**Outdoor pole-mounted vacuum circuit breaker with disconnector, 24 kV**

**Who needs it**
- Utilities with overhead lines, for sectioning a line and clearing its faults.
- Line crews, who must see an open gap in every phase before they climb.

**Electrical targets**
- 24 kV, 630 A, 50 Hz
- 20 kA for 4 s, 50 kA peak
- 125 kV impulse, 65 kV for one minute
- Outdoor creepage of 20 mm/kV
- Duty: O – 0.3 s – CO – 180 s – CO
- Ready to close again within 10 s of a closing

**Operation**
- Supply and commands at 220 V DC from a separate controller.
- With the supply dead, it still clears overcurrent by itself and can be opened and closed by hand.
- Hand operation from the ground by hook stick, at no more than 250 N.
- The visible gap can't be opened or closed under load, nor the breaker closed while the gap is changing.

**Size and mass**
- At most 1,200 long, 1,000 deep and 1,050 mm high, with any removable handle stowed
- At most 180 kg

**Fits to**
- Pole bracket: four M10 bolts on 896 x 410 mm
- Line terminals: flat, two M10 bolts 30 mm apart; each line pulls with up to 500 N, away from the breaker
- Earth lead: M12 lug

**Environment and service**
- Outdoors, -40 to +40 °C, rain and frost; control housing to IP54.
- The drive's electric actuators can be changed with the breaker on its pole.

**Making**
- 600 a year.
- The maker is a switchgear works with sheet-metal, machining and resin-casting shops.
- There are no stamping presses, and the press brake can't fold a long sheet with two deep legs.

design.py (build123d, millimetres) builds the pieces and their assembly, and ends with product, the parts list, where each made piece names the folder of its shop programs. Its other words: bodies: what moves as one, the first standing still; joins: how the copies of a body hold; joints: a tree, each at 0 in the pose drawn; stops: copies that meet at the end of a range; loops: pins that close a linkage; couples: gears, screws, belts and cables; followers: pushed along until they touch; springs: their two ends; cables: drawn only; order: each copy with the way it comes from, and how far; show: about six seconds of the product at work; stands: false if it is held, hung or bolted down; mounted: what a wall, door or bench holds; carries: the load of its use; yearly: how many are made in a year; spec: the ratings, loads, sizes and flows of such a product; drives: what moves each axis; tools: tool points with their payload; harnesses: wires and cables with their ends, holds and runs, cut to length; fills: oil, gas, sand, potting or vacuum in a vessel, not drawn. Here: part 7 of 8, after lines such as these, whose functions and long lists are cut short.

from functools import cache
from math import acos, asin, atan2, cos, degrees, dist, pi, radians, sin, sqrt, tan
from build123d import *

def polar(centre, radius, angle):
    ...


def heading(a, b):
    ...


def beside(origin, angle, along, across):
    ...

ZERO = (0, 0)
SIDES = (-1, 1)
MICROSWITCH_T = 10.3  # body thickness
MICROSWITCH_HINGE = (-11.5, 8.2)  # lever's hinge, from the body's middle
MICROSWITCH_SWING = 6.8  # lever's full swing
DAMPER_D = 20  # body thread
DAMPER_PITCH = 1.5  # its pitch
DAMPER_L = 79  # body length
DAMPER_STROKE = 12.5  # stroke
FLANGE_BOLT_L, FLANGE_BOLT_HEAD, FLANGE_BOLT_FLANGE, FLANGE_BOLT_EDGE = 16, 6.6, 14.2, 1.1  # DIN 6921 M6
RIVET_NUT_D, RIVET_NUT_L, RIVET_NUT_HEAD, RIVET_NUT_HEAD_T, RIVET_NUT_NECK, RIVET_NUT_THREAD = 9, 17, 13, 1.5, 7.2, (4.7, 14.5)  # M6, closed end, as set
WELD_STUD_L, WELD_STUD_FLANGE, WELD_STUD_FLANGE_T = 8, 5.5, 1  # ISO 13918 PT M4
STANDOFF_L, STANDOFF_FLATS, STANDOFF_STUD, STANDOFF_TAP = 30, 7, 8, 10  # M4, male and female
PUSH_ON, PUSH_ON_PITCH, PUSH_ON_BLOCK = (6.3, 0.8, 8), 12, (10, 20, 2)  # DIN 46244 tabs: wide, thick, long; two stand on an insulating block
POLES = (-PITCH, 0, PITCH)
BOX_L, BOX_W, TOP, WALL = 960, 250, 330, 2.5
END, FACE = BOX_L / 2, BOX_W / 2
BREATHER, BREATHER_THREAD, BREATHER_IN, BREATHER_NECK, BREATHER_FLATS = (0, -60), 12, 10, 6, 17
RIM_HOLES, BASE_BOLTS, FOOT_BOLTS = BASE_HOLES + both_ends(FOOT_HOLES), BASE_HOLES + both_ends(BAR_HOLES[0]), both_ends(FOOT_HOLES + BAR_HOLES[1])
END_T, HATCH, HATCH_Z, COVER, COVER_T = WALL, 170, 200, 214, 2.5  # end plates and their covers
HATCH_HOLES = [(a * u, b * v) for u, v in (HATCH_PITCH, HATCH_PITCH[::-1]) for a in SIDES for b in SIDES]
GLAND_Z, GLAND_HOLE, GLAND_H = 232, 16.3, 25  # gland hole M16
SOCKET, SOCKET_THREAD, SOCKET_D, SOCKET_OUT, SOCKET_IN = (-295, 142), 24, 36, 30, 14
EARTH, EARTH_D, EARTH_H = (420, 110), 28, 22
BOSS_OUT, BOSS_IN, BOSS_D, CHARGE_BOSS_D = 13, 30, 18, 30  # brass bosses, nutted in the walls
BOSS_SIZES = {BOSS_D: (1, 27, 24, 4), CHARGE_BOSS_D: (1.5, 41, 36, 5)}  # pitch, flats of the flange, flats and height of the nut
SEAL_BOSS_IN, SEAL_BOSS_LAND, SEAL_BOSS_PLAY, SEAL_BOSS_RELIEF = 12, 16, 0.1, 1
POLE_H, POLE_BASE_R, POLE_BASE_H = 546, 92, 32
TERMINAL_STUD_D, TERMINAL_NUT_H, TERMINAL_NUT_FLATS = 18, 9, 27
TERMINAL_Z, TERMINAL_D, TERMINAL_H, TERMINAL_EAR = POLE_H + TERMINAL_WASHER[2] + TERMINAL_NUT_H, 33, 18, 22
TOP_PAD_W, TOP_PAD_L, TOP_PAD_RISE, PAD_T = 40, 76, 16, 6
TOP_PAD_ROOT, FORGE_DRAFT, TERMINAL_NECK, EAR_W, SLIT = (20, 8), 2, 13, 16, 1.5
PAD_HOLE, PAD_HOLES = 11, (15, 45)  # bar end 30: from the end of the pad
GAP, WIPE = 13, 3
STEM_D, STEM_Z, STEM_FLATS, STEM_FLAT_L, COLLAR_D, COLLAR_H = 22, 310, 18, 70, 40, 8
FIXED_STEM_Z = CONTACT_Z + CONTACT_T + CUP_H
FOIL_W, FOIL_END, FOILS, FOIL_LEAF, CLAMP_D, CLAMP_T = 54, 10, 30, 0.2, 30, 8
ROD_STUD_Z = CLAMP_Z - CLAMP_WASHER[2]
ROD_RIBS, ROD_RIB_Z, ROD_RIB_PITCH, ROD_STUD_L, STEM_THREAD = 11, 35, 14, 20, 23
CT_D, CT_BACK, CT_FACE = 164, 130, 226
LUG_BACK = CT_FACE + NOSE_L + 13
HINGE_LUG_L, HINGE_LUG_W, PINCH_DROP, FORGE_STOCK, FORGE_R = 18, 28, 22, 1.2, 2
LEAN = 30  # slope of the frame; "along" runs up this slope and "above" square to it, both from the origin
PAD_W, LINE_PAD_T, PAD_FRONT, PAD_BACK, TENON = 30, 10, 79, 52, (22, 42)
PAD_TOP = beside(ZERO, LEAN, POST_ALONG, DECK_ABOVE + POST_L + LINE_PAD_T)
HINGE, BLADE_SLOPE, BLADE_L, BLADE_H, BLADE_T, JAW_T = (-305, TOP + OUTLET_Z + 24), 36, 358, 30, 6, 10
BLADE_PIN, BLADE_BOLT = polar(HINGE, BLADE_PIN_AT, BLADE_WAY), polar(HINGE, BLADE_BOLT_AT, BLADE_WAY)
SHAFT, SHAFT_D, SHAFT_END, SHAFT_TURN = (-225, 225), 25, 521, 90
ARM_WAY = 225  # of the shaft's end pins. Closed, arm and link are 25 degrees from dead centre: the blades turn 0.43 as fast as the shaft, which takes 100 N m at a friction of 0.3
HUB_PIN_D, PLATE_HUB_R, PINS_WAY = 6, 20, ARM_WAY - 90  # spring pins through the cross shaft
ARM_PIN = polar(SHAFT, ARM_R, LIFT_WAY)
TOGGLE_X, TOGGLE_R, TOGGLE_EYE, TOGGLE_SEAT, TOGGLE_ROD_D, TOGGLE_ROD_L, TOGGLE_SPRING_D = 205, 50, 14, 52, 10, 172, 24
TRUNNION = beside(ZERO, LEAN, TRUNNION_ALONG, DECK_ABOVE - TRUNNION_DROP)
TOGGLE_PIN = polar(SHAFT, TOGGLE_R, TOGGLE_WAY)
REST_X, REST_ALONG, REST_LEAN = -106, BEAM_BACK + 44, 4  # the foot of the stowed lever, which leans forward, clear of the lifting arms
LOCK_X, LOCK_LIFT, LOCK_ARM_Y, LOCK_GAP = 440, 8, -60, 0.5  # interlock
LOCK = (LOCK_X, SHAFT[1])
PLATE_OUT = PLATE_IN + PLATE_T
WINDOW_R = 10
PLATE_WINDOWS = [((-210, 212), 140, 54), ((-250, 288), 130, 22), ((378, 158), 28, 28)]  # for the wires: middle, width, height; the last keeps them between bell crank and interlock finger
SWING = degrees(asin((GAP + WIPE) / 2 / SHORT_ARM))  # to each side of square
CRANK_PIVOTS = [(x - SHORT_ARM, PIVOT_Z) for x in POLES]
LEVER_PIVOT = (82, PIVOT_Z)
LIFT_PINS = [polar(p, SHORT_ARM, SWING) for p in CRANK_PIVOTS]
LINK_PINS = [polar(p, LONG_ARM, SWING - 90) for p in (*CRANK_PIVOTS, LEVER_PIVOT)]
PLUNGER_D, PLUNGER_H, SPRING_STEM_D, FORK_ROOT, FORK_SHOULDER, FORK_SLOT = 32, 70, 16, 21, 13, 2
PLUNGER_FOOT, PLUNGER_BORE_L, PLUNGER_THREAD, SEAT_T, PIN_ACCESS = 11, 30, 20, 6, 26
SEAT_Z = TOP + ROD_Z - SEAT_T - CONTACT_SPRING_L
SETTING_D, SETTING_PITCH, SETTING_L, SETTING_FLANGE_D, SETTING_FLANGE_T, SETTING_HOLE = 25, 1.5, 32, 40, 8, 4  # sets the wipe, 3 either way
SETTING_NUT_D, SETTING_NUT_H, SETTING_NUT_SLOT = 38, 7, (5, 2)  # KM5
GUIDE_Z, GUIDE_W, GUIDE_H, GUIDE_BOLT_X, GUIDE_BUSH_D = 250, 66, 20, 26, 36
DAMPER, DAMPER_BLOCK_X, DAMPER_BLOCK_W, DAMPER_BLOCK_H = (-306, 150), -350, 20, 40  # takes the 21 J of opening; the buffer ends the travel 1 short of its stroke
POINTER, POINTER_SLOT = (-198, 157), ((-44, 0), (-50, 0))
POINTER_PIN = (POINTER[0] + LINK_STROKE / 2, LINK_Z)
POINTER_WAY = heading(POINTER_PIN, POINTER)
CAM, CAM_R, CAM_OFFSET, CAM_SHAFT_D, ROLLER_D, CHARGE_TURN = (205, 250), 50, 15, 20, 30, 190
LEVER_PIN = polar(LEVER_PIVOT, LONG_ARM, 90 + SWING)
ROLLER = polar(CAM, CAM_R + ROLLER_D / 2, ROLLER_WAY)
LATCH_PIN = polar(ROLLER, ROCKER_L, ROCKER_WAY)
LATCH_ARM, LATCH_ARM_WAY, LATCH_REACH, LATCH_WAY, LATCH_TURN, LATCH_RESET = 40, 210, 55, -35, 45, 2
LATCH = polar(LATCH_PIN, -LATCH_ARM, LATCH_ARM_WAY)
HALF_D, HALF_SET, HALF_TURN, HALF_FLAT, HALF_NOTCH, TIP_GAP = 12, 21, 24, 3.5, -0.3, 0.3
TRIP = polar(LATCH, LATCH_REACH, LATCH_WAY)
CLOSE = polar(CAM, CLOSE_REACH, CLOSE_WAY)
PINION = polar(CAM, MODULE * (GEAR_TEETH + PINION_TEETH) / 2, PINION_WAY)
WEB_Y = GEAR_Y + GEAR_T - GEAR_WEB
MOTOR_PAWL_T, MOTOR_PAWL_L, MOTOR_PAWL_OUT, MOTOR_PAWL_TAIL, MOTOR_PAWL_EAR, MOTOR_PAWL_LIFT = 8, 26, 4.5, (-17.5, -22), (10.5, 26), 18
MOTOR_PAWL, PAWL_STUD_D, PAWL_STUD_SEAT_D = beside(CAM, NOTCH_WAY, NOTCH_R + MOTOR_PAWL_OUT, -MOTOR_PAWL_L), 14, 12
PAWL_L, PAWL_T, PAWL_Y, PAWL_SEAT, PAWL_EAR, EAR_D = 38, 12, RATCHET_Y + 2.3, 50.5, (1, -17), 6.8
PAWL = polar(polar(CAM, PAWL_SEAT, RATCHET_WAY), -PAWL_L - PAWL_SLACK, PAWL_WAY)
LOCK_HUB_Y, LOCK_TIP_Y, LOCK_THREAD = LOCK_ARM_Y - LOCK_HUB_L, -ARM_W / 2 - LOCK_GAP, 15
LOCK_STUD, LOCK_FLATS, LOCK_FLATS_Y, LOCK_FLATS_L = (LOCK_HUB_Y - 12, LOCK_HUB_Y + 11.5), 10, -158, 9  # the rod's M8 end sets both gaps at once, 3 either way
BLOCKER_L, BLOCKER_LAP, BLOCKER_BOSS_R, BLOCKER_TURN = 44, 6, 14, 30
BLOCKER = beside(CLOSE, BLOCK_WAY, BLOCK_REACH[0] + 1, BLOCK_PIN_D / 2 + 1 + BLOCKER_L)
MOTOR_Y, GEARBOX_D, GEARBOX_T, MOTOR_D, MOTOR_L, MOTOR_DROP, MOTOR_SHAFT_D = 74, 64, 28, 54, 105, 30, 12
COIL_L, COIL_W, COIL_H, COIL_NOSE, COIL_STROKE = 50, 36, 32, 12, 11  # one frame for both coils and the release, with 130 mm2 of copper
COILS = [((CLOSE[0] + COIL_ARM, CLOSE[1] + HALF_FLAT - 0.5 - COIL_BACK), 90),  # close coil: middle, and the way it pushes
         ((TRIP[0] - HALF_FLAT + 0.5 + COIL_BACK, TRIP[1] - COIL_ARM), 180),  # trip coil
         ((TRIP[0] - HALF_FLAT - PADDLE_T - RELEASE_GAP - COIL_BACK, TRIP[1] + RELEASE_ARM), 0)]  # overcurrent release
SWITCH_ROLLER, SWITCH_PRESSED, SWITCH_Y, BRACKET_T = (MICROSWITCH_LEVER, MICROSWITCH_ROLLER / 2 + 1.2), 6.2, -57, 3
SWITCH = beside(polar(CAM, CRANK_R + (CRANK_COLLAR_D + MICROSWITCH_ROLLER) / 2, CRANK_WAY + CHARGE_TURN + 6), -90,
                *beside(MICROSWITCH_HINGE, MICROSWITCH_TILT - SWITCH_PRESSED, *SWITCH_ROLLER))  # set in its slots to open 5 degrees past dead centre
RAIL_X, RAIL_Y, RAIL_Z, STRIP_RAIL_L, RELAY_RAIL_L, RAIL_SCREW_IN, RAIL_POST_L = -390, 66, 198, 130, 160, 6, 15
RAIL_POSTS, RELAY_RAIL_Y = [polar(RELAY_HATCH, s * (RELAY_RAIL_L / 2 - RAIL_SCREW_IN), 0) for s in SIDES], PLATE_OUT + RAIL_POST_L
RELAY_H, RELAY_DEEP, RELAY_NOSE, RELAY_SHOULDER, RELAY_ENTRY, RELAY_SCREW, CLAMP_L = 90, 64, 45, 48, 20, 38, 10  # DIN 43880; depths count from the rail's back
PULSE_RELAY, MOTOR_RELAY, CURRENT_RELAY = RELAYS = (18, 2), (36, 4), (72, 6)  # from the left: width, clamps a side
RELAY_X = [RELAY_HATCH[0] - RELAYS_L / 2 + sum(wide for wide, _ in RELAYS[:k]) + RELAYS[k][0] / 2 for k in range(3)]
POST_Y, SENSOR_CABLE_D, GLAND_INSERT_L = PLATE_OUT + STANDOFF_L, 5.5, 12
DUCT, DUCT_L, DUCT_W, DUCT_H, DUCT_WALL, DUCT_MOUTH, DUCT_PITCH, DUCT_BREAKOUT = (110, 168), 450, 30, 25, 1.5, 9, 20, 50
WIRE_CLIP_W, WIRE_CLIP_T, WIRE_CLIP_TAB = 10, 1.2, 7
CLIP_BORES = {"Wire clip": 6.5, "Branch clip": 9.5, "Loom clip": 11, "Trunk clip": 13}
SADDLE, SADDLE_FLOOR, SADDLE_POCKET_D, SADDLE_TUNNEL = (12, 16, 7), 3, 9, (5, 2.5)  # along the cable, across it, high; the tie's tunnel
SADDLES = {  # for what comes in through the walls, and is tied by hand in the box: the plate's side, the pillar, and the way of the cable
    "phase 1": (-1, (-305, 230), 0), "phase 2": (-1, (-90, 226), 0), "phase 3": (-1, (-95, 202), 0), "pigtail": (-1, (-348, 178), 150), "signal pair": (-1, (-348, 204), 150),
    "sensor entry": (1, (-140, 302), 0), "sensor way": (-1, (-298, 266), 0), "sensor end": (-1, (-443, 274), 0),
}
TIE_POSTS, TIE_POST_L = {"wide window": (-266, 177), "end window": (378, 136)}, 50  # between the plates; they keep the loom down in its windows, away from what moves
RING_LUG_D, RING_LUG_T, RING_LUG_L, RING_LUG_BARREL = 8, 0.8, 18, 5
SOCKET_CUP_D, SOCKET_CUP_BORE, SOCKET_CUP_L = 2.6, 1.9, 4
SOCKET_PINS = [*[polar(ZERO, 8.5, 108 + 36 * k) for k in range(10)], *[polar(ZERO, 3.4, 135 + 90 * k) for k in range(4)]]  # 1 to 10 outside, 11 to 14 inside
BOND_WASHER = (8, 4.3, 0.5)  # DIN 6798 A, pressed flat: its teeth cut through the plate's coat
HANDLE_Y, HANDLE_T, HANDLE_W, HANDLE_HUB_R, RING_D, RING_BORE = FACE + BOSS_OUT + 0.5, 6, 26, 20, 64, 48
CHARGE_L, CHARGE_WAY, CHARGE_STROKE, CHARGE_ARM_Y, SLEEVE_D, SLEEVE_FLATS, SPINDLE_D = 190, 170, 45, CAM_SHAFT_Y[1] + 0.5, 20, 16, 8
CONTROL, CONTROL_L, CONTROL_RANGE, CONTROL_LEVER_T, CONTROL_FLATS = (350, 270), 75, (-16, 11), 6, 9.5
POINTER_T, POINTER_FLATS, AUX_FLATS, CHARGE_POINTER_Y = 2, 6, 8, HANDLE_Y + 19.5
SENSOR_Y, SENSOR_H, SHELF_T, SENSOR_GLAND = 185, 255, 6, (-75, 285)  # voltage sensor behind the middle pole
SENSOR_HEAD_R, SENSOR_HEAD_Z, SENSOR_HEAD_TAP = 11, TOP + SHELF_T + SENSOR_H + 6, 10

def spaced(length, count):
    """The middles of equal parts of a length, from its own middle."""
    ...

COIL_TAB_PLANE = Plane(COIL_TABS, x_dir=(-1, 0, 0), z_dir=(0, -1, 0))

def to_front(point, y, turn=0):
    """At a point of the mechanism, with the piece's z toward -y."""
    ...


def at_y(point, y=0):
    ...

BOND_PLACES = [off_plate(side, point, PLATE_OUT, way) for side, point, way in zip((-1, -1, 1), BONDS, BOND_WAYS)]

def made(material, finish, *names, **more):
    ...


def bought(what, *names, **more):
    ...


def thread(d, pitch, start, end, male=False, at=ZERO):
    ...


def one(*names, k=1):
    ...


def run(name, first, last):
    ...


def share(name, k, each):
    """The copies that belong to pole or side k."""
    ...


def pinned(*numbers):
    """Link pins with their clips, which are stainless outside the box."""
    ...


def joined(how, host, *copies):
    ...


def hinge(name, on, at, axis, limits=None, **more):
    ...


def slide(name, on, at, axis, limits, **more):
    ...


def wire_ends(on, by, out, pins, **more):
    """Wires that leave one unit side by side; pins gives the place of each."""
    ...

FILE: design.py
def at_relay(k, *clamps, after=None):
    copy, *rows = RELAY_CLAMPS[k - 1]
    side, row = next((side, row) for side, row in zip(SIDES, rows) if clamps[0] in row)
    pins = {clamp: (RELAY_X[k - 1] + spaced(*RELAYS[k - 1])[row.index(clamp)], RELAY_RAIL_Y + RELAY_ENTRY, HATCH_Z + side * RELAY_H / 2) for clamp in clamps}
    return wire_ends(copy, "ferrule", (0, 0, side), pins, row=RIGHT, after=after or RAILS_IN)


def at_socket(*pins):
    return wire_ends("Control socket-1", "solder", REAR, {n: at_y(beside(SOCKET, 0, *SOCKET_PINS[n - 1]), SOCKET_IN + SOCKET_CUP_L - FACE) for n in pins})


def tab_pair(place, names, along=0, up=0):
    return {name: (place * Pos(along, s * PUSH_ON_PITCH / 2, PUSH_ON_BLOCK[2] + up)).position for name, s in zip(names, SIDES)}


def at_coil(copy, middle, way):
    """Flag receptacles, whose wires leave toward the solenoid's tail."""
    place = to_front(middle, PLATE_OUT, way) * COIL_TAB_PLANE.location
    return wire_ends(copy, "flag 6.3", place.x_axis.direction, tab_pair(place, "12", PUSH_ON[0] / 2, PUSH_ON[2] / 2), row=REAR)


def at_lug(screw, lug, kind, place, length, height):
    """A ring terminal that is a piece of its own."""
    return {"on": screw, "drawn": lug, "by": kind, "at": list((place * Pos(length, 0, height)).position), "out": list(place.x_axis.direction)}


def at_bond(k):
    return at_lug(f"Bonding screw-{k}", f"Bonding lug-{k}", "ring M4", BOND_PLACES[k - 1], RING_LUG_L, BOND_WASHER[2] + (RING_LUG_BARREL + RING_LUG_T) / 2)


def in_clip(copy, bore, side, post, way):
    return {"by": copy, "at": at_y(polar(post, bore / 2 + WIRE_CLIP_TAB, way), side * (POST_Y + WIRE_CLIP_T + bore / 2)), "along": at_y(polar(ZERO, 1, way + 90))}


def on_saddle(name, d):
    side, post, way = SADDLES[name]
    return {"tie": f"Tie saddle-{list(SADDLES).index(name) + 1}", "at": at_y(post, side * (POST_Y + SADDLE[2] + d / 2)), "along": at_y(polar(ZERO, 1, way))}


def on_post(copy, post, d):
    return {"tie": copy, "at": at_y(polar(post, (STANDOFF_FLATS + d) / 2, 90)), "along": REAR}


def in_duct(x, depth, side, d):
    """A tie round a finger of the duct's lower (-1) or upper (1) wall."""
    return {"tie": "Wiring duct-1", "at": [x, -POST_Y - depth, DUCT[1] + side * ((DUCT_W - d) / 2 - DUCT_WALL)], "along": RIGHT}


def in_gland(copy, side, point):
    return {"by": copy, "at": at_y(point, side * (FACE + GLAND_H - GLAND_INSERT_L / 2)), "along": REAR}


def wire(net, start, end, size="1.5 mm2 600 V"):
    colour, *amps = NETS[net]
    return [net, start, end, f"{size} {colour}", *amps]


def covered(cover, *via):
    return {"via": list(via), "cover": cover}


def dressed(*via):
    return {"via": list(via), "dressed": True}


def ducted(*via):
    return {"via": list(via), "in": "Wiring duct-1"}


def put(way, travel, *copies):
    return {"put": list(copies), "from": way, "travel": travel}


def via(moves, *copies):
    """Each move is a way and a length, from the piece's place outward."""
    return {"put": list(copies), "path": [[length * v for v in way] for way, length in moves]}


def stack(way, travel, *copies):
    return [put(way, travel, copy) for copy in copies]


def formed(how, *copies):
    return {"put": list(copies), "in_place": how}


def group(name, first, *steps):
    """first: a copy, or the two pieces of a bought unit."""
    return {"group": name, "steps": [{"put": [first] if isinstance(first, str) else first}, *steps]}


PHASES, BOTH, COLOURS = (1, 2, 3), (1, 2), {"Red": "#e8281c", "Green": "#08a866", "Yellow": "#f5e616"}
RIGHT, LEFT, REAR, FRONT, ABOVE, BELOW = [1, 0, 0], [-1, 0, 0], [0, 1, 0], [0, -1, 0], [0, 0, 1], [0, 0, -1]
OVER_DECK, UNDER_DECK = ([0, *polar(ZERO, s, LEAN + 90)] for s in (1, -1))
OVER_REST, UNDER_REST = ([0, *polar(ZERO, s, LEAN + REST_LEAN + 90)] for s in (1, -1))
UP_LINK, DOWN_LINK = ([0, *polar(ZERO, s, heading(ARM_PIN, BLADE_PIN))] for s in (1, -1))
UP_TOGGLE, ALONG_ARMS, ACROSS_ARMS = ([0, *polar(ZERO, 1, way)] for way in (heading(TRUNNION, TOGGLE_PIN), ARM_WAY, PINS_WAY + 180))
COIL_WAYS = [at_y(polar(ZERO, 1, way)) for _, way in COILS]
HATCHES = (1, "Box end-1", LEFT), (2, "Box end-2", RIGHT), (3, "Box back-1", REAR)
A2 = {"material": "stainless steel 304", "finish": "stainless steel"}  # fasteners on copper and in the feet, which stand in the weather
PAINT, RESIN, SILICONE = "#a9b8c6 paint", "#7f8a98 plastic", "#676566 rubber"
LEVERS = [*run("Bell crank", 1, 2), *one("Horned crank", "Output lever", "Trip latch", "Blocking pawl")]
BLOCKING_PINS = one("Short blocking pin", "Blocking pin")
RAILS = (1, "Terminal rail-1", one("Terminal strip"), LEFT, (ABOVE, BELOW)), (2, "Mounting rail-1", one("Closing relay", "Motor relay", "Overcurrent relay"), REAR, (LEFT, RIGHT))
UNDER_NUTS = "Terminal washer-1", "Sensor lug-1", "Terminal washer-2"
SHAFT_ARMS = [*run("Lifting arm", 1, 3), *run("Toggle arm", 1, 2)]
GROMMETS = [one("Wide grommet", "Narrow grommet", "End grommet", k=k) for k in BOTH]
LINE_BOLT = beside(PAD_TOP, LEAN, PAD_HOLES[0] - PAD_FRONT, 0)
TOP_BOLT = beside((TOP_PAD_ROOT[0], TOP + TERMINAL_Z + TOP_PAD_ROOT[1]), TOP_PAD_RISE, TOP_PAD_L - PAD_HOLES[0], PAD_T / 2)
UNLATCHED = {"trip coil": COIL_STROKE, "latch": LATCH_TURN}
TRIPPED = {**UNLATCHED, "breaker": 2 * SWING}

pieces = {
    **made("mild steel S235", PAINT, "Box shell", "Box back", "Box end", "Box rim", "Lifting lug", "Stud", "Stop stud", "Stop pin", "Hook pin", "Nut plate", "Sensor shelf", "Rim bar", "Foot",
           "Frame deck", "Frame rib", "Beam floor", "Post doubler", "Frame gusset", "Frame foot", "Rod guide", "Lever rest", "Shaft hanger", "Stop plate"),
    **made("structural steel S355", PAINT, "Roof rib", "Foot plate", "Stop arm", "Lever flange", "Control lever"),
    **made("aluminium 5052-H32", PAINT, "Base plate", "End cover"),
    **made("stainless steel 420", PAINT, "Cross shaft"),
    **made("cast steel", PAINT, "Lifting arm", "Toggle arm"),
    **made("stainless steel 304L", "stainless steel", "Earth boss", threads=[thread(12, 1.75, 0, EARTH_H)]),
    **made("mild steel S235", "zinc steel", "Switch bracket", "Rail bracket", "Loom bridge", "Cable comb", "Post foot", "Post head", "Interlock finger"),
    **made("structural steel S355", "zinc steel", "Front plate", "Rear plate", "Bell crank", "Horned crank", "Blocking pawl", "Output lever", "Drive bar", "Striker", "Main link", "Rocker", "Closing paddle", "Trip paddle",
           "Interlock arm", "Operating lever", "Lever stem", "Charging handle", "Control handle"),
    **made("structural steel S355", "zinc steel", "Interlock hub", threads=[thread(8, 1.25, LOCK_HUB_Y, LOCK_HUB_Y + LOCK_THREAD)]),
    **made("stainless steel 304", "stainless steel", "Charging sleeve", threads=[thread(16, 1.5, HANDLE_Y + HANDLE_T + 2.1, CHARGE_POINTER_Y - 1, True)]),
    **made("free-cutting steel 11SMnPb30", "zinc steel", "Pivot sleeve", "Rocker spacer", "Cam sleeve", "Bearing housing", "Finger rest", "Short peg", "Long peg"),
    **made("steel C45", "zinc steel", "Opening anchor", "Opening pin", "Spring seat", "Toggle rod", "Spring sheave", "Pawl stud"),
    **made("alloy steel 42CrMo4", "zinc steel", "Pivot bar", "Closing anchor", "Crank pin"),  # from tempered bar: they bend at up to 300 N/mm2 with every operation
    **made("alloy steel 42CrMo4", "zinc steel", "Driving stud", threads=[thread(6, 1, -4, -HANDLE_T - 7, True)]),
    **made("steel C45", "blackened steel", "Charging gear", "Pinion"),
    **made("case-hardening steel 16MnCr5", "blackened steel", "Closing cam", "Spring crank", "Drive hub", "Motor pawl", "Ratchet wheel", "Pawl", "Trip latch"),
    **made("alloy steel 42CrMo4", "blackened steel", "Closing half shaft", "Trip half shaft"),
    **made("steel C45", "steel", "Cam shaft"),
    **made("stainless steel 303", "stainless steel", "Blade spacer"),
    **made("stainless steel 420", "stainless steel", "Link pin", "Knee pin", "Latch pin", "Control shaft", "Pointer shaft"),
    **made("stainless steel 420", "stainless steel", "Interlock rod", threads=[thread(8, 1.25, LOCK_STUD[0] + 2, LOCK_STUD[1], True)]),
    **made("brass C360", "brass", "Pole insert", "Trunnion", "Pointer fork", "Charge spindle"),
    **{name: made("brass C360", "brass", name, threads=[thread(d, BOSS_SIZES[d][0], -0.5, -inward, True)])[name]
       for name, d, inward in (("Shaft boss", BOSS_D, BOSS_IN), ("Seal boss", BOSS_D, SEAL_BOSS_IN), ("Charging boss", CHARGE_BOSS_D, SEAL_BOSS_IN))},
    **made("bronze CuSn12", PAINT, "Shaft bearing"),
    **made("spring steel", "blackened steel", "Closing spring", "Opening spring", "Contact spring", "Return spring", "Handle spring", "Interlock spring"),
    **made("stainless steel 304", "stainless steel", "Toggle spring", "Interlock cam", "Charging arm", "Push eye"),
    **made("foam", "black rubber", "Base gasket", "End gasket"),  # closed-cell EPDM
    **made("rubber PU", "#c9a23c rubber", "Buffer"),
    **made("aluminium 6061-T6", "aluminium", "Plunger guide", "Spacer bar"),
    **made("aluminium 6061-T6", "aluminium", "Damper block", threads=[thread(DAMPER_D, DAMPER_PITCH, -DAMPER_BLOCK_W / 2, DAMPER_BLOCK_W / 2)]),
    **made("aluminium 5052-H32", "aluminium", "Position dial", "Charge dial", "Rating plate"),
    **made("aluminium 5052-H32", "red paint", "Position pointer", "Charge pointer"),
    **made("cast epoxy", RESIN, "Pole body"),
    **made("cast epoxy", "#97a3b3 plastic", "Transformer body", "Shed cap"),
    **made("cast epoxy", "#8a3b26 plastic", "Pull rod"),
    **made("ceramic Al2O3", "white ceramic", "Envelope"),
    **made("stainless steel 304L", "stainless steel", "Seal cup", "Arc shield", "Shield flange", "Stem shield", "Contact support", "Lead stay"),
    **made("stainless steel 316L", "stainless steel", "Bellows"),
    **made("phenolic laminate", "#7a4a26 plastic", "Stem guide"),
    **made("copper-chromium contact", "copper", "Contact"),
    **made("copper OFHC", "copper", "Contact cup"),
    **made("copper CuCr1Zr", "silver", "Fixed stem", threads=[thread(TERMINAL_STUD_D, 1.5, POLE_H + 2.5 - FIXED_STEM_Z, TERMINAL_Z + TERMINAL_H - FIXED_STEM_Z, True)]),  # hardens again as the furnace cools, and bears the line
    **made("copper OFHC", "silver", "Moving stem", threads=[thread(12, 1.75, 0, STEM_THREAD)]),
    **made("laminated busbar copper", "silver", "Foil link"),
    **made("copper ETP", "silver", "Stem clamp"),

    **made("copper ETP", "silver", "Side conductor", threads=[thread(20, 1.5, CT_FACE + 20, LUG_BACK + HINGE_LUG_L - 1, True)]),
    **made("copper ETP", "tin", "Top terminal", threads=[thread(TERMINAL_STUD_D, 1.5, 0, TERMINAL_H)]),
    **made("copper ETP", "silver", "Hinge lug", threads=[{"male": False, "d": 20, "pitch": 1.5, "from": [0, 0, 0], "to": [-HINGE_LUG_L, 0, 0]}]),
    **made("copper ETP", "silver", "Blade", "Jaw", "Line pad"),
    **made("steel C45", "zinc steel", "Rod stud", threads=[thread(12, 1.75, CLAMP_T, STEM_Z - ROD_STUD_Z + ROD_STUD_L, True)]),
    **made("steel C45", "zinc steel", "Rod insert", threads=[thread(12, 1.75, 0, STEM_THREAD)]),
    **made("steel C45", "zinc steel", "Spring stem", threads=[thread(12, 1.75, 0, SEAT_T + ROD_STUD_L, True)]),
    **made("steel C45", "zinc steel", "Setting sleeve", threads=[thread(SETTING_D, SETTING_PITCH, -SETTING_FLANGE_T - 1.6, -SETTING_L, True)]),
    **made("steel C45", "zinc steel", "Plunger", threads=[thread(SETTING_D, SETTING_PITCH, PLUNGER_H, PLUNGER_H - PLUNGER_THREAD)]),
    **made("grain-oriented electrical steel", "#35588c paint", "Transformer core"),
    **made("copper winding", "copper", "Transformer winding"),
    **made("pultruded GRP", "#c9cf9a plastic", "Post core", "Push core"),
    **made("silicone HTV", SILICONE, "Post sheath", "Push sheath"),
    **made("silicone HTV", "#b5483a rubber", "Interrupter cushion"),
    **{f"{name} tip cover": {"folder": "tip_cover", "material": "silicone", "finish": f"{colour} plastic"} for name, colour in COLOURS.items()},
    **{f"{name} terminal cap": {"folder": "terminal_cap", "material": "silicone", "finish": f"{colour} plastic"} for name, colour in (("Red", "#d42a26"), ("Green", "#0a8a74"))},
    **{f"{name} phase disc": {"folder": "phase_disc", "material": "acrylic", "finish": f"{colour} plastic"} for name, colour in COLOURS.items()},
    **bought("serrated hexagon flange bolt M6 x 16, DIN 6921", "Base bolt", "Foot bolt", "Cover bolt", material="bolt steel 23MnB4", finish="zinc steel", grams=8.2, threads=[thread(6, 1, -2, -FLANGE_BOLT_L, True)]),
    **bought("closed-end rivet nut M6, flat head", "Rim nut", "Bar nut", "Hatch nut", material="cold-heading steel C10C", finish="zinc steel", grams=6, threads=[thread(6, 1, *[-z for z in RIVET_NUT_THREAD])]),
    **bought("weld stud M4 x 8, ISO 13918 PT", "Dial stud", material="mild steel S235", finish="zinc steel", grams=0.73, threads=[thread(4, 0.7, 2, WELD_STUD_L, True)]),
    **bought("ISO4017 M4x8", "Bonding screw"),
    **bought("ISO4017 M6x12", "Bearing bolt", "Control bolt", "Motor screw"),
    **bought("ISO4017 M6x12", "Stay bolt", **A2),
    **bought("ISO4017 M6x20", "Terminal bolt", "Lug bolt", **A2),
    **bought("ISO4017 M6x80", "Guide bolt"),
    **bought("ISO4017 M8x20", "Lever bolt"),
    **bought("ISO4017 M8x16", "Front plate bolt", "Rear plate bolt", "Finger bolt"),
    **bought("ISO4017 M8x40", "Blade bolt", **A2),
    **bought("ISO4017 M10x20", "Frame bolt", "Sensor bolt"),
    **bought("ISO4017 M10x25", "Post bolt"),
    **bought("ISO4017 M10x45", "Fixing bolt", **A2),
    **bought("ISO4017 M12x20", "Strap bolt"),
    **bought("ISO4017 M12x25", "Earth bolt", **A2),
    **bought("ISO4762 M4x8", "Coil screw"),
    **bought("ISO4762 M4x12", "Paddle screw"),
    **bought("ISO4762 M5x10", "Housing screw"),
    **bought("ISO4762 M8x20", "Foil screw"),
    **bought("ISO4762 M10x20", "Pole bolt"),
    **bought("ISO7045 M3x14", "Switch screw"),
    **bought("ISO7045 M4x6", "Dial screw", "Rail screw", "Rail bracket screw"),
    **bought("ISO7045 M4x8", "Bracket screw", "Pointer screw", "Duct screw", "Bridge screw"),
    **bought("ISO10642 M4x10", "Saddle screw", finish="zinc steel"),
    **bought("ISO7045 M4x10", "Clip screw", "Comb screw"),
    **bought("ISO10642 M8x20", "Pad screw", **A2),
    **bought("ISO4032 M4", "Dial nut"),
    **bought("ISO4032 M6", "Guide nut", "Driving stud nut"),
    **bought("ISO4032 M8", "Lever nut", "Interlock nut"),
    **bought("ISO7040 M8", "Blade nut", **A2),
    **bought("ISO4032 M10", "Fixing nut", **A2),
    **bought("ISO4032 M12", "Strap nut"),
    **bought("slotted lock nut KM5, M25 x 1.5, DIN 981", "Setting nut", material="steel C45", finish="zinc steel", grams=28, threads=[thread(SETTING_D, SETTING_PITCH, 0, SETTING_NUT_H)]),
    **bought("ISO4035 M16x1.5", "Handle nut"),
    **bought("thin hexagon nut M18 x 1.5, DIN 439", "Terminal nut", material="brass", finish="brass", grams=28, threads=[thread(TERMINAL_STUD_D, 1.5, 0, TERMINAL_NUT_H)]),
    **bought("ISO4035 M20x1.5", "Outlet nut", finish="brass"),
    **bought("ISO4035 M20x1.5", "Damper nut"),
    **bought("ISO7089 M4", "Dial washer"),
    **bought("ISO7089 M6", "Control washer"),
    **bought("ISO7089 M6", "Pinch washer", **A2),
    **bought("copper washer DIN 7603 A 18 x 24 x 1.5", "Terminal washer", material="copper", finish="copper", grams=2.6),
    **bought("conical spring washer DIN 6796 for M8, 8.4 x 18 x 2", "Foil washer", material="spring steel", finish="zinc steel", grams=3.1),
    **bought("conical spring washer DIN 6796 for M12, 13 x 29 x 3", "Clamp washer", material="spring steel", finish="zinc steel", grams=12),
    **bought("serrated contact washer NF E 25-511 for M10, 10.25 x 22 x 1.6", "Frame washer", material="spring steel", finish="zinc steel", grams=3.7),
    **bought("ISO7089 M10", "Fixing washer", **A2),
    **bought("ISO7089 M12", "Earth washer", **A2),
    **bought("stainless conical spring washer DIN 6796 for M6, 6.4 x 14 x 1.5", "Stay spring washer", material="stainless spring steel 301", finish="stainless steel", grams=1.4),
    **bought("stainless conical spring washer DIN 6796 for M12, 13 x 29 x 3", "Earth spring washer", material="stainless spring steel 301", finish="stainless steel", grams=12),
    **bought("ISO7089 M20", "Outlet washer", finish="brass"),
    **{name: {"bought": f"spring pin ISO 8752 {size}", "material": "spring steel", "finish": "zinc steel", "grams": grams}
       for name, size, grams in (("Post dowel", "4 x 10", 0.6), ("Pinion pin", "4 x 24", 1.4), ("Arm pin", "6 x 30", 4), ("Hub pin", "6 x 35", 4.7),
                                 ("Housing pin", "6 x 16", 2.1), ("Cam pin", "6 x 40", 5.4), ("Stop arm pin", "6 x 40", 5.4), ("Striker pin", "10 x 24", 9))},
    **bought("hardened dowel pin ISO 8734 6 m6 x 50", "Blocking pin", material="bearing steel 100Cr6", finish="steel", grams=11),
    **bought("hardened dowel pin ISO 8734 6 m6 x 30", "Short blocking pin", material="bearing steel 100Cr6", finish="steel", grams=6.6),
    **bought("DIN6799 8", "Pin clip", "Rocker clip"),
    **bought("DIN6799 8", "Stainless clip", material="stainless spring steel 301", finish="stainless steel"),
    **bought("DIN6799 9", "Shaft clip"),
    **bought("DIN6799 12", "Sheave clip"),
    **bought("BEARING 6204", "Bearing inner ring", "Bearing outer ring"),
    **bought("one-way ball bearing CSK20, 20 x 47 x 14, 50 N m", "Backstop inner ring", material="bearing steel 100Cr6", finish="steel", grams=35),
    **bought("one-way ball bearing CSK20, 20 x 47 x 14, 50 N m", "Backstop outer ring", material="bearing steel 100Cr6", finish="steel", grams=75),
    **bought("ORING 164x3.5", "Pole seal"),
    **bought("ORING 58x3", "Transformer seal"),
    **bought("ORING 19.5x2.5", "Outlet seal"),
    **bought("ORING 17.5x1.5", "Sleeve seal"),
    **bought("ORING 9.5x1.5", "Shaft seal"),
    **bought("ORING 5.5x1.5", "Spindle seal"),
    **bought("GLAND M16", "Gland", material="brass", finish="nickel"),
    **bought("reducing seal insert for a cable gland M16, for cable of 4 to 6", "Gland insert", material="rubber EPDM", finish="black rubber", grams=0.5),
    **bought("gland lock nut M16 x 1.5", "Gland nut", material="brass", finish="nickel", grams=7, threads=[thread(16, 1.5, 0, 4)]),
    **bought("desiccant breather M12 x 1.5 with check valves, 100 g of silica gel", "Breather", material="polycarbonate and silica gel", finish="grey plastic", grams=170, threads=[thread(BREATHER_THREAD, 1.5, 0, -BREATHER_IN, True)]),
    **bought("gland lock nut M12 x 1.5", "Breather nut", material="brass", finish="nickel", grams=4, threads=[thread(BREATHER_THREAD, 1.5, 0, 4)]),
    **bought("nickel-plated hexagon pillar M4 x 30 with a stud of 8", "Duct post", "Clip post", "Saddle post", "Comb post", material="brass", finish="nickel", grams=10.5,
             threads=[thread(4, 0.7, 0, -STANDOFF_STUD, True), thread(4, 0.7, STANDOFF_L, STANDOFF_L - STANDOFF_TAP)]),
    **bought("nickel-plated hexagon pillar M4 x 15 with a stud of 8", "Rail post", material="brass", finish="nickel", grams=5.2,
             threads=[thread(4, 0.7, 0, -STANDOFF_STUD, True), thread(4, 0.7, RAIL_POST_L, RAIL_POST_L - STANDOFF_TAP)]),
    **bought("nickel-plated hexagon pillar M4 x 50 with a stud of 8", "Tie post", material="brass", finish="nickel", grams=17.5,
             threads=[thread(4, 0.7, 0, -STANDOFF_STUD, True), thread(4, 0.7, TIE_POST_L, TIE_POST_L - STANDOFF_TAP)]),
    **bought("nickel-plated hexagon pillar M4 x 30, tapped at both ends", "Dial post", material="brass", finish="nickel", grams=9.2,
             threads=[thread(4, 0.7, 0, STANDOFF_TAP), thread(4, 0.7, STANDOFF_L, STANDOFF_L - STANDOFF_TAP)]),
    **bought("shaft circlip DIN 471 20 x 1.2, groove 19 x 1.3", "Circlip", material="spring steel", finish="blackened steel", grams=1.3),
    **bought("parallel key DIN 6885 B 6 x 6 x 10", "Key", material="steel C45", finish="steel", grams=3),
    **bought("parallel key DIN 6885 B 6 x 6 x 25", "Wheel key", material="steel C45", finish="steel", grams=7),
    **bought("wrapped bush 16 x 18 x 12", "Lever bush", "Sheave bush", material="steel, bronze and PTFE", finish="bronze", grams=5),
    **bought("wrapped bush 12 x 14 x 6", "Rod bush", "Trip bush", material="bronze and PTFE", finish="bronze", grams=2),
    **bought("wrapped bush 10 x 12 x 8", "Pilot bush", material="bronze and PTFE", finish="bronze", grams=2),
    **bought("flanged polymer bush 20 x 23 x 7, flange 30 x 1.5", "Trunnion bush", material="pa6", finish="grey plastic", grams=1.6),
    **bought("wrapped bush 32 x 36 x 20", "Guide bush", material="steel, bronze and PTFE", finish="bronze", grams=32),
    **bought("needle track roller 10 x 30 x 12", "Knee roller", material="bearing steel 100Cr6", finish="steel", grams=55),
    **bought("flanged sintered bush 10 x 16 x 8, flange 22 x 3", "Pinion bush", material="sintered bronze", finish="bronze", grams=10),
    **bought("industrial shock absorber M20 x 1.5, stroke 12.5, 41 N m", "Damper", material="steel C45", finish="blackened steel", grams=133, threads=[thread(DAMPER_D, DAMPER_PITCH, -3, 0.4 * DAMPER_D - DAMPER_L, True)]),
    **bought("industrial shock absorber M20 x 1.5, stroke 12.5, 41 N m", "Damper rod", material="steel C45", finish="steel", grams=16.4),
    **bought("disc spring stack, four DIN 2093 B 16 x 8.2 x 0.6, set to 300 N", "Blade spring", material="stainless spring steel 301", finish="stainless steel", grams=4),
    **bought("zirconium getter ring 50 x 38 x 0.5", "Getter", material="nickel alloy 200", finish="steel", grams=3),
    **bought("right-angle gear motor 220 V DC 70 W, 30 rpm, 10 N m", "Motor case", material="steel and aluminium", finish="black paint", grams=1650),
    **bought("right-angle gear motor 220 V DC 70 W, 30 rpm, 10 N m", "Motor shaft", material="steel C45", finish="steel", grams=40),
    **bought("push solenoid 220 V DC 440 W pulsed, 80 N, stroke 11", "Coil", material="steel and copper", finish="zinc steel", grams=290),
    **bought("push solenoid 220 V DC 440 W pulsed, 80 N, stroke 11", "Coil armature", material="steel", finish="steel", grams=65),
    **bought("overcurrent release solenoid 36 V DC pulsed, 2.4 ohms, 70 N, stroke 11", "Overcurrent release", material="steel and copper", finish="zinc steel", grams=290),
    **bought("overcurrent release solenoid 36 V DC pulsed, 2.4 ohms, 70 N, stroke 11", "Release armature", material="steel", finish="steel", grams=65),
    **bought("lever microswitch V3, roller lever 25 mm, 16 A 250 V", "Limit switch", material="pbt", finish="black plastic", grams=6.1),
    **bought("lever microswitch V3, roller lever 25 mm, 16 A 250 V", "Limit switch lever", material="stainless steel 304", finish="stainless steel", grams=0.84),
    **bought("rotary auxiliary switch, 2 NO and 2 NC, 250 V 10 A", "Auxiliary switch", material="pbt", finish="black plastic", grams=90),
    **bought("rotary auxiliary switch, 2 NO and 2 NC, 250 V 10 A", "Auxiliary switch rotor", material="pbt", finish="white plastic", grams=18),
    **bought("DIN rail 35 x 7.5, 160 long", "Mounting rail", material="galvanised steel DX51D", finish="zinc steel", grams=55),
    **bought("DIN rail 35 x 7.5, 130 long", "Terminal rail", material="galvanised steel DX51D", finish="zinc steel", grams=45),
    **bought("end clamp for DIN rail, 5 wide", "End clamp", material="pa6", finish="grey plastic", grams=6),
    **bought("strip of 18 front-entry push-in DIN rail terminals with four bridges, 2.5 mm2, 800 V, 24 A", "Terminal strip", material="pa6 and brass", finish="grey plastic", grams=140),
    **bought("DIN rail contactor relay, coil 220 V DC 3 W with diode, 1 NO and 2 NC with blow-out magnets, 250 V DC 6 A", "Motor relay", material="pbt and copper", finish="white plastic", grams=130),
    **bought("DIN rail one-shot timer relay 220 V DC, pulse 0.2 s, solid-state output 3 A", "Closing relay", material="pbt and copper", finish="white plastic", grams=60),
    **bought("DIN rail overcurrent relay, self-powered from three 5 A current transformers, pick-up 2 to 10 A, delay 0.04 to 3 s, capacitor trip output 36 V 15 mF, trip contact 250 V DC 3 A", "Overcurrent relay",
             material="pbt and copper", finish="black plastic", grams=320),
    **bought("slotted wiring duct without cover 30 x 25, 450 long", "Wiring duct", material="pp", finish="grey plastic", grams=36),
    **{f"{name} grommet": {"bought": f"grommet strip for plate of 4, {round(2 * (wide + high) - (8 - 2 * pi) * WINDOW_R)} long", "material": "rubber EPDM", "finish": "black rubber", "grams": round(0.045 * (wide + high))}
       for name, (_, wide, high) in zip(("Wide", "Narrow", "End"), PLATE_WINDOWS)},
    **bought("serrated lock washer DIN 6798 A for M4, 4.3 x 8 x 0.5", "Earth lock washer", material="spring steel", finish="zinc steel", grams=0.15),
    **bought("crimp ring terminal M4, 1.5-2.5 mm2", "Bonding lug", material="copper", finish="tin", grams=1),
    **bought("serrated lock washer DIN 6798 A for M12, 13 x 20.5 x 1", "Strap washer", material="spring steel", finish="zinc steel", grams=1.5),
    **bought("crimp ring terminal M12, 25 mm2", "Strap lug", material="copper", finish="tin", grams=15),
    **bought("crimp ring terminal M18, 25 mm2, angled 15 degrees", "Sensor lug", material="copper", finish="tin", grams=15),
    **{name: {"bought": f"nylon P-clip {bore} mm, 10 wide, M4", "material": "pa6", "finish": "white plastic", "grams": round(0.3 + bore / 20, 1)} for name, bore in CLIP_BORES.items()},
    **bought("nylon cable tie mount 16 x 12 x 7 for a screw M4, ties to 4.8 wide", "Tie saddle", material="pa6", finish="white plastic", grams=0.9),
    **bought("sealed circular connector, 14 pins with solder cups for 1.5 mm2, 250 V 10 A, with shorting cap", "Control socket", material="aluminium and pbt", finish="black plastic", grams=80, threads=[thread(SOCKET_THREAD, 1.5, 0, -SOCKET_IN, True)]),
    **bought("panel nut M24 x 1.5", "Socket nut", material="brass", finish="nickel", grams=13, threads=[thread(SOCKET_THREAD, 1.5, 0, 5)]),
    **bought("panel nut M18 x 1", "Boss nut", material="brass", finish="nickel", grams=8, threads=[thread(BOSS_D, 1, 0, 4)]),
    **bought("panel nut M30 x 1.5", "Charging boss nut", material="brass", finish="nickel", grams=17, threads=[thread(CHARGE_BOSS_D, 1.5, 0, 5)]),
    **bought("nylon sealing washer 18 x 27 x 1.5", "Boss washer", material="pa6", finish="black plastic", grams=0.5),
    **bought("nylon sealing washer 30 x 41 x 1.5", "Charging boss washer", material="pa6", finish="black plastic", grams=1),
    **bought("capacitive voltage sensor 24 kV, outdoor, with lead", "Voltage sensor", material="epoxy and silicone", finish=RESIN, grams=1100,
             threads=[thread(10, 1.5, 0, 20), thread(6, 1, SENSOR_H + 6, SENSOR_H + 6 - SENSOR_HEAD_TAP)]),
}

bodies = {
    "frame": one("Box shell"),
    "charge": [*one("Cam shaft", "Closing cam", "Spring crank", "Crank pin", "Sheave clip", "Drive hub", "Ratchet wheel", "Wheel key", "Circlip", "Bearing inner ring", "Backstop inner ring"),
               *one("Charge spindle", "Spindle seal", "Charge pointer", "Pointer screw"), *[c for k in BOTH for c in one("Key", "Cam sleeve", k=k)],
               *one("Spring sheave", "Sheave bush")],  # these two stay with the spring's loop, and the crank pin turns in them
    "charging gear": [*one("Charging gear", "Pawl stud"), "Short peg-7"],
    "motor pawl": one("Motor pawl"),
    "motor": one("Motor shaft", "Pinion", "Pinion pin"),
    "charging handle": [*one("Charging arm", "Charging sleeve", "Pilot bush", "Charging handle", "Handle nut", "Sleeve seal", "Driving stud", "Driving stud nut"), "Short peg-6", "Long peg-2"],
    "driving pawl": one("Pawl"),
    "limit switch": one("Limit switch lever"),
    "control handle": [*one("Control shaft", "Control lever", "Control handle", "Shaft seal"), *run("Stud", 1, 2), *run("Control washer", 1, 2), *run("Control bolt", 1, 2)],
    "close coil": ["Coil armature-1"],
    "trip coil": ["Coil armature-2"],
    "release": one("Release armature"),
    "closing half shaft": [*one("Closing half shaft", "Closing paddle", "Short peg"), *BLOCKING_PINS, *share("Paddle screw", 1, 2), *share("Shaft clip", 1, 2)],
    "trip half shaft": [*one("Trip half shaft", "Trip paddle"), "Short peg-2", *share("Paddle screw", 2, 2), *share("Shaft clip", 2, 2)],
    "latch": ["Trip latch-1", "Lever bush-5", "Short peg-5"],
    "blocking pawl": ["Blocking pawl-1", "Lever bush-6", "Short peg-9"],
    "rocker": [*run("Rocker", 1, 2), *run("Rocker spacer", 1, 2), "Latch pin-1", "Rocker clip-3"],
    "breaker": ["Output lever-1", "Lever bush-4", *pinned(8)],
    "main link": [*run("Main link", 1, 2), *one("Knee roller", "Knee pin"), *run("Rocker clip", 1, 2)],  # the roller's tyre turns on its needles
    "drive link": [*run("Drive bar", 1, 2), *one("Interlock finger", "Opening pin", "Striker"), *run("Finger bolt", 1, 2), *run("Striker pin", 1, 2), *pinned(4, 5, 6, 7, 9)],
    "damper": one("Damper rod"),
    "pointer": [*one("Pointer shaft", "Pointer fork", "Position pointer", "Auxiliary switch rotor"), "Shaft clip-5", "Pointer screw-2", "Shaft seal-2"],
    **{f"bell crank {k}": [LEVERS[k - 1], f"Lever bush-{k}", *pinned(k)] for k in PHASES},
    **{f"plunger {k}": one("Plunger", "Setting sleeve", "Setting nut", k=k) for k in PHASES},
    **{f"contact {k}": [*one("Spring stem", "Spring seat", "Rod insert", "Pull rod", "Rod stud", "Clamp washer", "Stem clamp", "Moving stem", k=k), *one("Stem shield", "Contact cup", "Contact support", "Contact", k=2 * k - 1)] for k in PHASES},
    "disconnector": [*one("Cross shaft", "Interlock cam", "Cam pin", "Stop arm", "Stop arm pin", "Stop plate", "Lever flange"), "Stop stud-5", *SHAFT_ARMS, *run("Arm pin", 1, 5), *run("Hub pin", 1, 2), *pinned(10, 11, 12, 16, 17)],
    **{f"push link {k}": [*one("Push core", "Push sheath", k=k), *share("Push eye", k, 2)] for k in PHASES},
    **{f"blade {k}": [*share("Blade", k, 2), *share("Blade bolt", k, 2), *share("Blade nut", k, 2), *share("Blade spring", k, 4), f"Blade spacer-{k}", f"{colour} tip cover-1", *pinned(12 + k)] for k, colour in zip(PHASES, COLOURS)},
    **{f"trunnion {k}": one("Trunnion", k=k) for k in BOTH},
    **{f"toggle rod {k}": one("Toggle rod", k=k) for k in BOTH},
    "interlock": [*one("Interlock rod", "Interlock arm", "Interlock hub", "Interlock nut"), "Shaft seal-3"],
}

# Screws and nuts of the mechanism go in with thread locker, and the frame bolts with thread sealant; neither is listed
joins = [
    *joined("weld", "Box shell-1", *run("Box end", 1, 2), *run("Roof rib", 1, 6), *run("Lifting lug", 1, 4), *run("Nut plate", 1, 2), *one("Box back", "Box rim", "Sensor shelf")),
    *joined("weld", "Box back-1", *run("Box end", 1, 2), *run("Stop stud", 1, 4), *run("Hook pin", 1, 2), *run("Dial stud", 1, 10), *run("Earth boss", 1, 2), "Box rim-1"),
    *joined("weld", "Box rim-1", *run("Box end", 1, 2)),
    *[[*one("Foot", "Foot plate", k=k), "weld"] for k in BOTH],
    *joined("weld", "Frame deck-1", *one("Frame rib", "Beam floor", "Rod guide"), *run("Post doubler", 1, 3), *run("Frame gusset", 1, 4), *run("Frame foot", 1, 2), "Stop pin-1"),
    *joined("weld", "Frame rib-1", *one("Lever rest", "Beam floor", "Shaft hanger"), *run("Frame gusset", 1, 4)),
    *joined("weld", "Charging sleeve-1", "Charging arm-1"),
    *joined("weld", "Control lever-1", *run("Stud", 1, 2)),
    *joined("weld", "Operating lever-1", "Lever stem-1"),
    *joined("weld", "Stop arm-1", "Stop stud-5"),
    *joined("weld", "Interlock arm-1", "Interlock hub-1"),
    *joined("crimp", "Box rim-1", *run("Rim nut", 1, len(RIM_HOLES))),
    *[join for k in BOTH for join in joined("crimp", f"Rim bar-{k}", *share("Bar nut", k, 4))],
    *[join for k, wall, _ in HATCHES for join in joined("crimp", wall, *share("Hatch nut", k, len(HATCH_HOLES)))],
    *joined("glue", "Box shell-1", *[f"{colour} phase disc-1" for colour in COLOURS]),
    *joined("glue", "Front plate-1", *GROMMETS[0]),
    *joined("glue", "Rear plate-1", *GROMMETS[1]),
    *joined("glue", "Charge spindle-1", "Pointer screw-1"),  # thread locker
    *joined("glue", "Closing half shaft-1", *BLOCKING_PINS),
    *joined("press", "Cam shaft-1", *one("Bearing inner ring", "Backstop inner ring", "Spring crank")),
    *[[ring, f"Bearing housing-{k}", "press"] for k, ring in zip(BOTH, one("Bearing outer ring", "Backstop outer ring"))],
    *[join for k, plate in zip(BOTH, one("Front plate", "Rear plate")) for host in (f"Bearing housing-{k}", plate) for join in joined("press", host, *share("Housing pin", k, 2))],
    *[[f"Lever bush-{k}", lever, "press"] for k, lever in enumerate(LEVERS, 1)],
    *[[f"Short peg-{k}", host, "press"] for k, host in enumerate(one("Closing half shaft", "Trip half shaft", "Front plate", "Front plate", "Trip latch", "Charging arm", "Charging gear", "Rear plate", "Blocking pawl"), 1)],
    *[[f"Long peg-{k}", host, "press"] for k, host in enumerate(one("Rear plate", "Charging arm", "Rear plate"), 1)],
    *[[*one("Guide bush", "Plunger guide", k=k), "press"] for k in PHASES],
    *[[*one("Trunnion bush", "Frame gusset", k=k), "press"] for k in range(1, 5)],
    *[[f"Trip bush-{k}", plate, "press"] for k, plate in zip(BOTH, one("Front plate", "Rear plate"))],
    *joined("press", "Knee pin-1", *run("Main link", 1, 2)),
    *[join for k in BOTH for join in joined("press", f"Striker pin-{k}", "Striker-1", *run("Drive bar", 1, 2))],
    *joined("snap", "Cam shaft-1", "Circlip-1"),
    *joined("press", "Cross shaft-1", *run("Arm pin", 1, 5), *run("Hub pin", 1, 2), *one("Cam pin", "Stop arm pin")),
    *[[*one(pin, host), "press"] for pin, host in (
        ("Crank pin", "Spring crank"), ("Sheave bush", "Spring sheave"), ("Pilot bush", "Charging sleeve"), ("Pinion bush", "Rear plate"), ("Pinion pin", "Pinion"), ("Pawl stud", "Charging gear"), ("Rod bush", "Rod guide"))],
    ["Hub pin-3", "Lever stem-1", "press"],
    *[join for k, rail, units, *_ in RAILS for join in joined("clamp", rail, *share("End clamp", k, 2)) + joined("snap", rail, *units)],
    ["Red terminal cap-1", "Top terminal-1", "clamp"],
    ["Green terminal cap-1", "Top terminal-2", "clamp"],
]
for k, colour in zip(PHASES, COLOURS):
    low, high = 2 * k - 1, 2 * k
    joins += [
        *[[*one("Seal cup", "Envelope", k=n), "braze"] for n in (low, high)],
        *joined("braze", f"Shield flange-{k}", *share("Envelope", k, 2)),
        [f"Arc shield-{k}", f"Shield flange-{k}", "weld"],
        *joined("braze", f"Fixed stem-{k}", *one("Seal cup", "Stem shield", "Contact cup", "Contact support", k=high)),
        *joined("braze", f"Moving stem-{k}", *one("Stem shield", "Contact cup", "Contact support", k=low)),
        *[[f"Contact cup-{n}", f"Contact-{n}", "braze"] for n in (low, high)],
        [f"Bellows-{k}", f"Seal cup-{low}", "braze"],  # its top is brazed to the moving stem's collar, which is another body
        [f"Getter-{k}", f"Seal cup-{high}", "weld"],
        *[[f"Interrupter cushion-{k}", insert, "overmould"] for insert in (*share("Envelope", k, 2), *share("Seal cup", k, 2))],
        *[[f"Pole body-{k}", insert, "overmould"] for insert in (*one("Interrupter cushion", "Fixed stem", "Side conductor", "Stem guide", k=k), *share("Pole insert", k, 4))],
        *[[f"Pull rod-{k}", insert, "overmould"] for insert in one("Rod stud", "Rod insert", k=k)],
        *[[f"Post sheath-{k}", insert, "overmould"] for insert in one("Post core", "Post foot", "Post head", k=k)],
        *[[f"Push sheath-{k}", insert, "overmould"] for insert in (f"Push core-{k}", *share("Push eye", k, 2))],
        [f"Transformer body-{k}", f"Transformer winding-{k}", "overmould"],
        [f"Transformer winding-{k}", f"Transformer core-{k}", "glue"],
        *joined("crimp", f"Post core-{k}", *one("Post foot", "Post head", k=k)),
        *joined("crimp", f"Push core-{k}", *share("Push eye", k, 2)),
        [f"Jaw-{k}", f"Line pad-{k}", "solder"],  # silver-brazed by torch
        *[[dowel, fitting, "press"] for dowel, fitting in zip(share("Post dowel", k, 2), one("Post foot", "Post head", k=k))],
        [f"{colour} tip cover-1", f"Blade spring-{4 * k}", "snap"],
    ]

joints = [
    # Motor and handle each push the cam shaft by a pawl as far as dead centre, and the spring turns it on from there.
    # It turns forward only, and is charged with the breaker closed too: only the closing stroke waits for the trip and the coil
    hinge("charge", "frame", at_y(CAM), FRONT, after={**TRIPPED, "close coil": COIL_STROKE}, holds_by=one("Backstop outer ring", "Backstop inner ring")),
    hinge("charging gear", "frame", at_y(CAM, WEB_Y), FRONT),  # it runs on the cam shaft's hub
    hinge("motor", "frame", at_y(PINION, MOTOR_Y), FRONT),
    hinge("motor pawl", "charging gear", at_y(MOTOR_PAWL, WEB_Y), FRONT, [-MOTOR_PAWL_LIFT, 0]),
    hinge("charging handle", "frame", at_y(CAM, FACE), FRONT, [0, CHARGE_STROKE]),
    hinge("driving pawl", "charging handle", at_y(PAWL, PAWL_Y), FRONT, [-10, 3]),
    hinge("limit switch", "frame", at_y(beside(SWITCH, 90, *MICROSWITCH_HINGE), SWITCH_Y - MICROSWITCH_T / 2), REAR, [0, MICROSWITCH_SWING]),
    hinge("control handle", "frame", at_y(CONTROL, FACE), FRONT, list(CONTROL_RANGE), after=TRIPPED),
    slide("close coil", "frame", at_y(COILS[0][0], PLATE_OUT + COIL_H / 2), COIL_WAYS[0], [0, COIL_STROKE], after=TRIPPED),
    slide("trip coil", "frame", at_y(COILS[1][0], PLATE_OUT + COIL_H / 2), COIL_WAYS[1], [0, COIL_STROKE]),
    slide("release", "frame", at_y(COILS[2][0], PLATE_OUT + COIL_H / 2), COIL_WAYS[2], [0, COIL_STROKE]),
    hinge("closing half shaft", "frame", at_y(CLOSE), FRONT, [0, HALF_TURN]),
    hinge("trip half shaft", "frame", at_y(TRIP), REAR, [0, HALF_TURN]),
    hinge("blocking pawl", "frame", at_y(BLOCKER), FRONT, [0, BLOCKER_TURN]),
    hinge("latch", "frame", at_y(LATCH), REAR, [-LATCH_RESET, LATCH_TURN], after={"trip coil": COIL_STROKE, "breaker": 0}, holds_by=one("Trip half shaft", "Trip latch")),
    hinge("rocker", "latch", at_y(LATCH_PIN), REAR),
    hinge("breaker", "frame", at_y(LEVER_PIVOT), REAR, [0, 2 * SWING], after=UNLATCHED, holds_by=one("Closing cam", "Knee roller")),  # the springs keep the knee roller on the cam, which closes it
    hinge("main link", "breaker", at_y(LEVER_PIN), REAR),
    hinge("drive link", "breaker", at_y(LINK_PINS[3]), REAR),
    slide("damper", "frame", at_y(DAMPER), LEFT, [0, DAMPER_STROKE]),
    hinge("pointer", "frame", at_y(POINTER), REAR),
    *[hinge(f"bell crank {k}", "frame", at_y(p), REAR) for k, p in zip(PHASES, CRANK_PIVOTS)],
    *[slide(f"plunger {k}", "frame", [x, 0, GUIDE_Z], BELOW, [0, GAP + WIPE]) for k, x in zip(PHASES, POLES)],
    *[slide(f"contact {k}", f"plunger {k}", [x, 0, SEAT_Z], ABOVE, [0, WIPE]) for k, x in zip(PHASES, POLES)],
    hinge("disconnector", "frame", [0, *SHAFT], LEFT, [0, SHAFT_TURN], after=TRIPPED),
    *[hinge(f"push link {k}", "disconnector", [x, *ARM_PIN], LEFT) for k, x in zip(PHASES, POLES)],
    *[hinge(f"blade {k}", "frame", [x, *HINGE], LEFT) for k, x in zip(PHASES, POLES)],
    *[hinge(f"trunnion {k}", "frame", [s * TOGGLE_X, *TRUNNION], LEFT) for k, s in zip(BOTH, SIDES)],
    *[slide(f"toggle rod {k}", f"trunnion {k}", [s * TOGGLE_X, *TRUNNION], UP_TOGGLE, [-19, 0]) for k, s in zip(BOTH, SIDES)],
    slide("interlock", "frame", at_y(LOCK, -FACE), REAR, [0, LOCK_LIFT]),
]

loops = [
    {"between": ["rocker", "main link"], "at": at_y(ROLLER), "axis": REAR},
    *[{"between": ["drive link", f"bell crank {k}"], "at": at_y(p), "axis": REAR} for k, p in zip(PHASES, LINK_PINS)],
    *[{"between": [f"plunger {k}", f"bell crank {k}"], "type": "slot", "along": RIGHT, "at": at_y(p), "axis": REAR} for k, p in zip(PHASES, LIFT_PINS)],
    {"between": ["pointer", "drive link"], "type": "slot", "along": at_y(polar(ZERO, 1, POINTER_WAY)), "at": at_y(POINTER_PIN), "axis": REAR},
    *[{"between": [f"push link {k}", f"blade {k}"], "at": [x, *BLADE_PIN], "axis": LEFT} for k, x in zip(PHASES, POLES)],
    *[{"between": [f"toggle rod {k}", "disconnector"], "at": [s * TOGGLE_X, *TOGGLE_PIN], "axis": LEFT} for k, s in zip(BOTH, SIDES)],
]

followers = [{"joint": joint, "between": between, "toward": way} for joint, way, *between in (
    ("closing half shaft", -1, "Closing paddle-1", "Coil armature-1", "Stud-1"),
    ("trip half shaft", -1, "Trip paddle-1", "Coil armature-2", "Release armature-1", "Stud-2"),
    ("blocking pawl", -1, *one("Blocking pawl", "Horned crank", "Short blocking pin")),
    *[(f"contact {k}", 1, *share("Contact", k, 2)) for k in PHASES],
    ("motor pawl", 1, "Motor pawl-1", "Drive hub-1", "Short peg-8"),
    ("driving pawl", 1, "Pawl-1", "Ratchet wheel-1"),
    ("damper", -1, "Damper rod-1", "Striker-1"),
    ("limit switch", -1, "Limit switch lever-1", "Crank pin-1"),
    ("interlock", -1, "Interlock rod-1", "Interlock cam-1"),
)]

stops = [{"joint": joint, "at": at, "between": between} for joint, ends, *between in (
    *[("charging handle", (at,), "Charging handle-1", f"Stop stud-{k}") for k, at in zip(BOTH, (0, CHARGE_STROKE))],
    *[("control handle", (at,), "Control handle-1", f"Stop stud-{2 + k}") for k, at in zip(BOTH, CONTROL_RANGE)],
    ("closing half shaft", (0, HALF_TURN), "Closing paddle-1", "Rear plate-1"),
    ("trip half shaft", (0, HALF_TURN), "Trip paddle-1", "Rear plate-1"),
    ("latch", (-LATCH_RESET, LATCH_TURN), "Trip latch-1", "Pivot bar-6"),
    ("breaker", (2 * SWING,), "Output lever-1", "Buffer-1"),
    *[(f"contact {k}", (WIPE,), *one("Spring stem", "Setting sleeve", k=k)) for k in PHASES],
    ("disconnector", (0, SHAFT_TURN), "Stop stud-5", "Frame deck-1"),
) for at in ends]
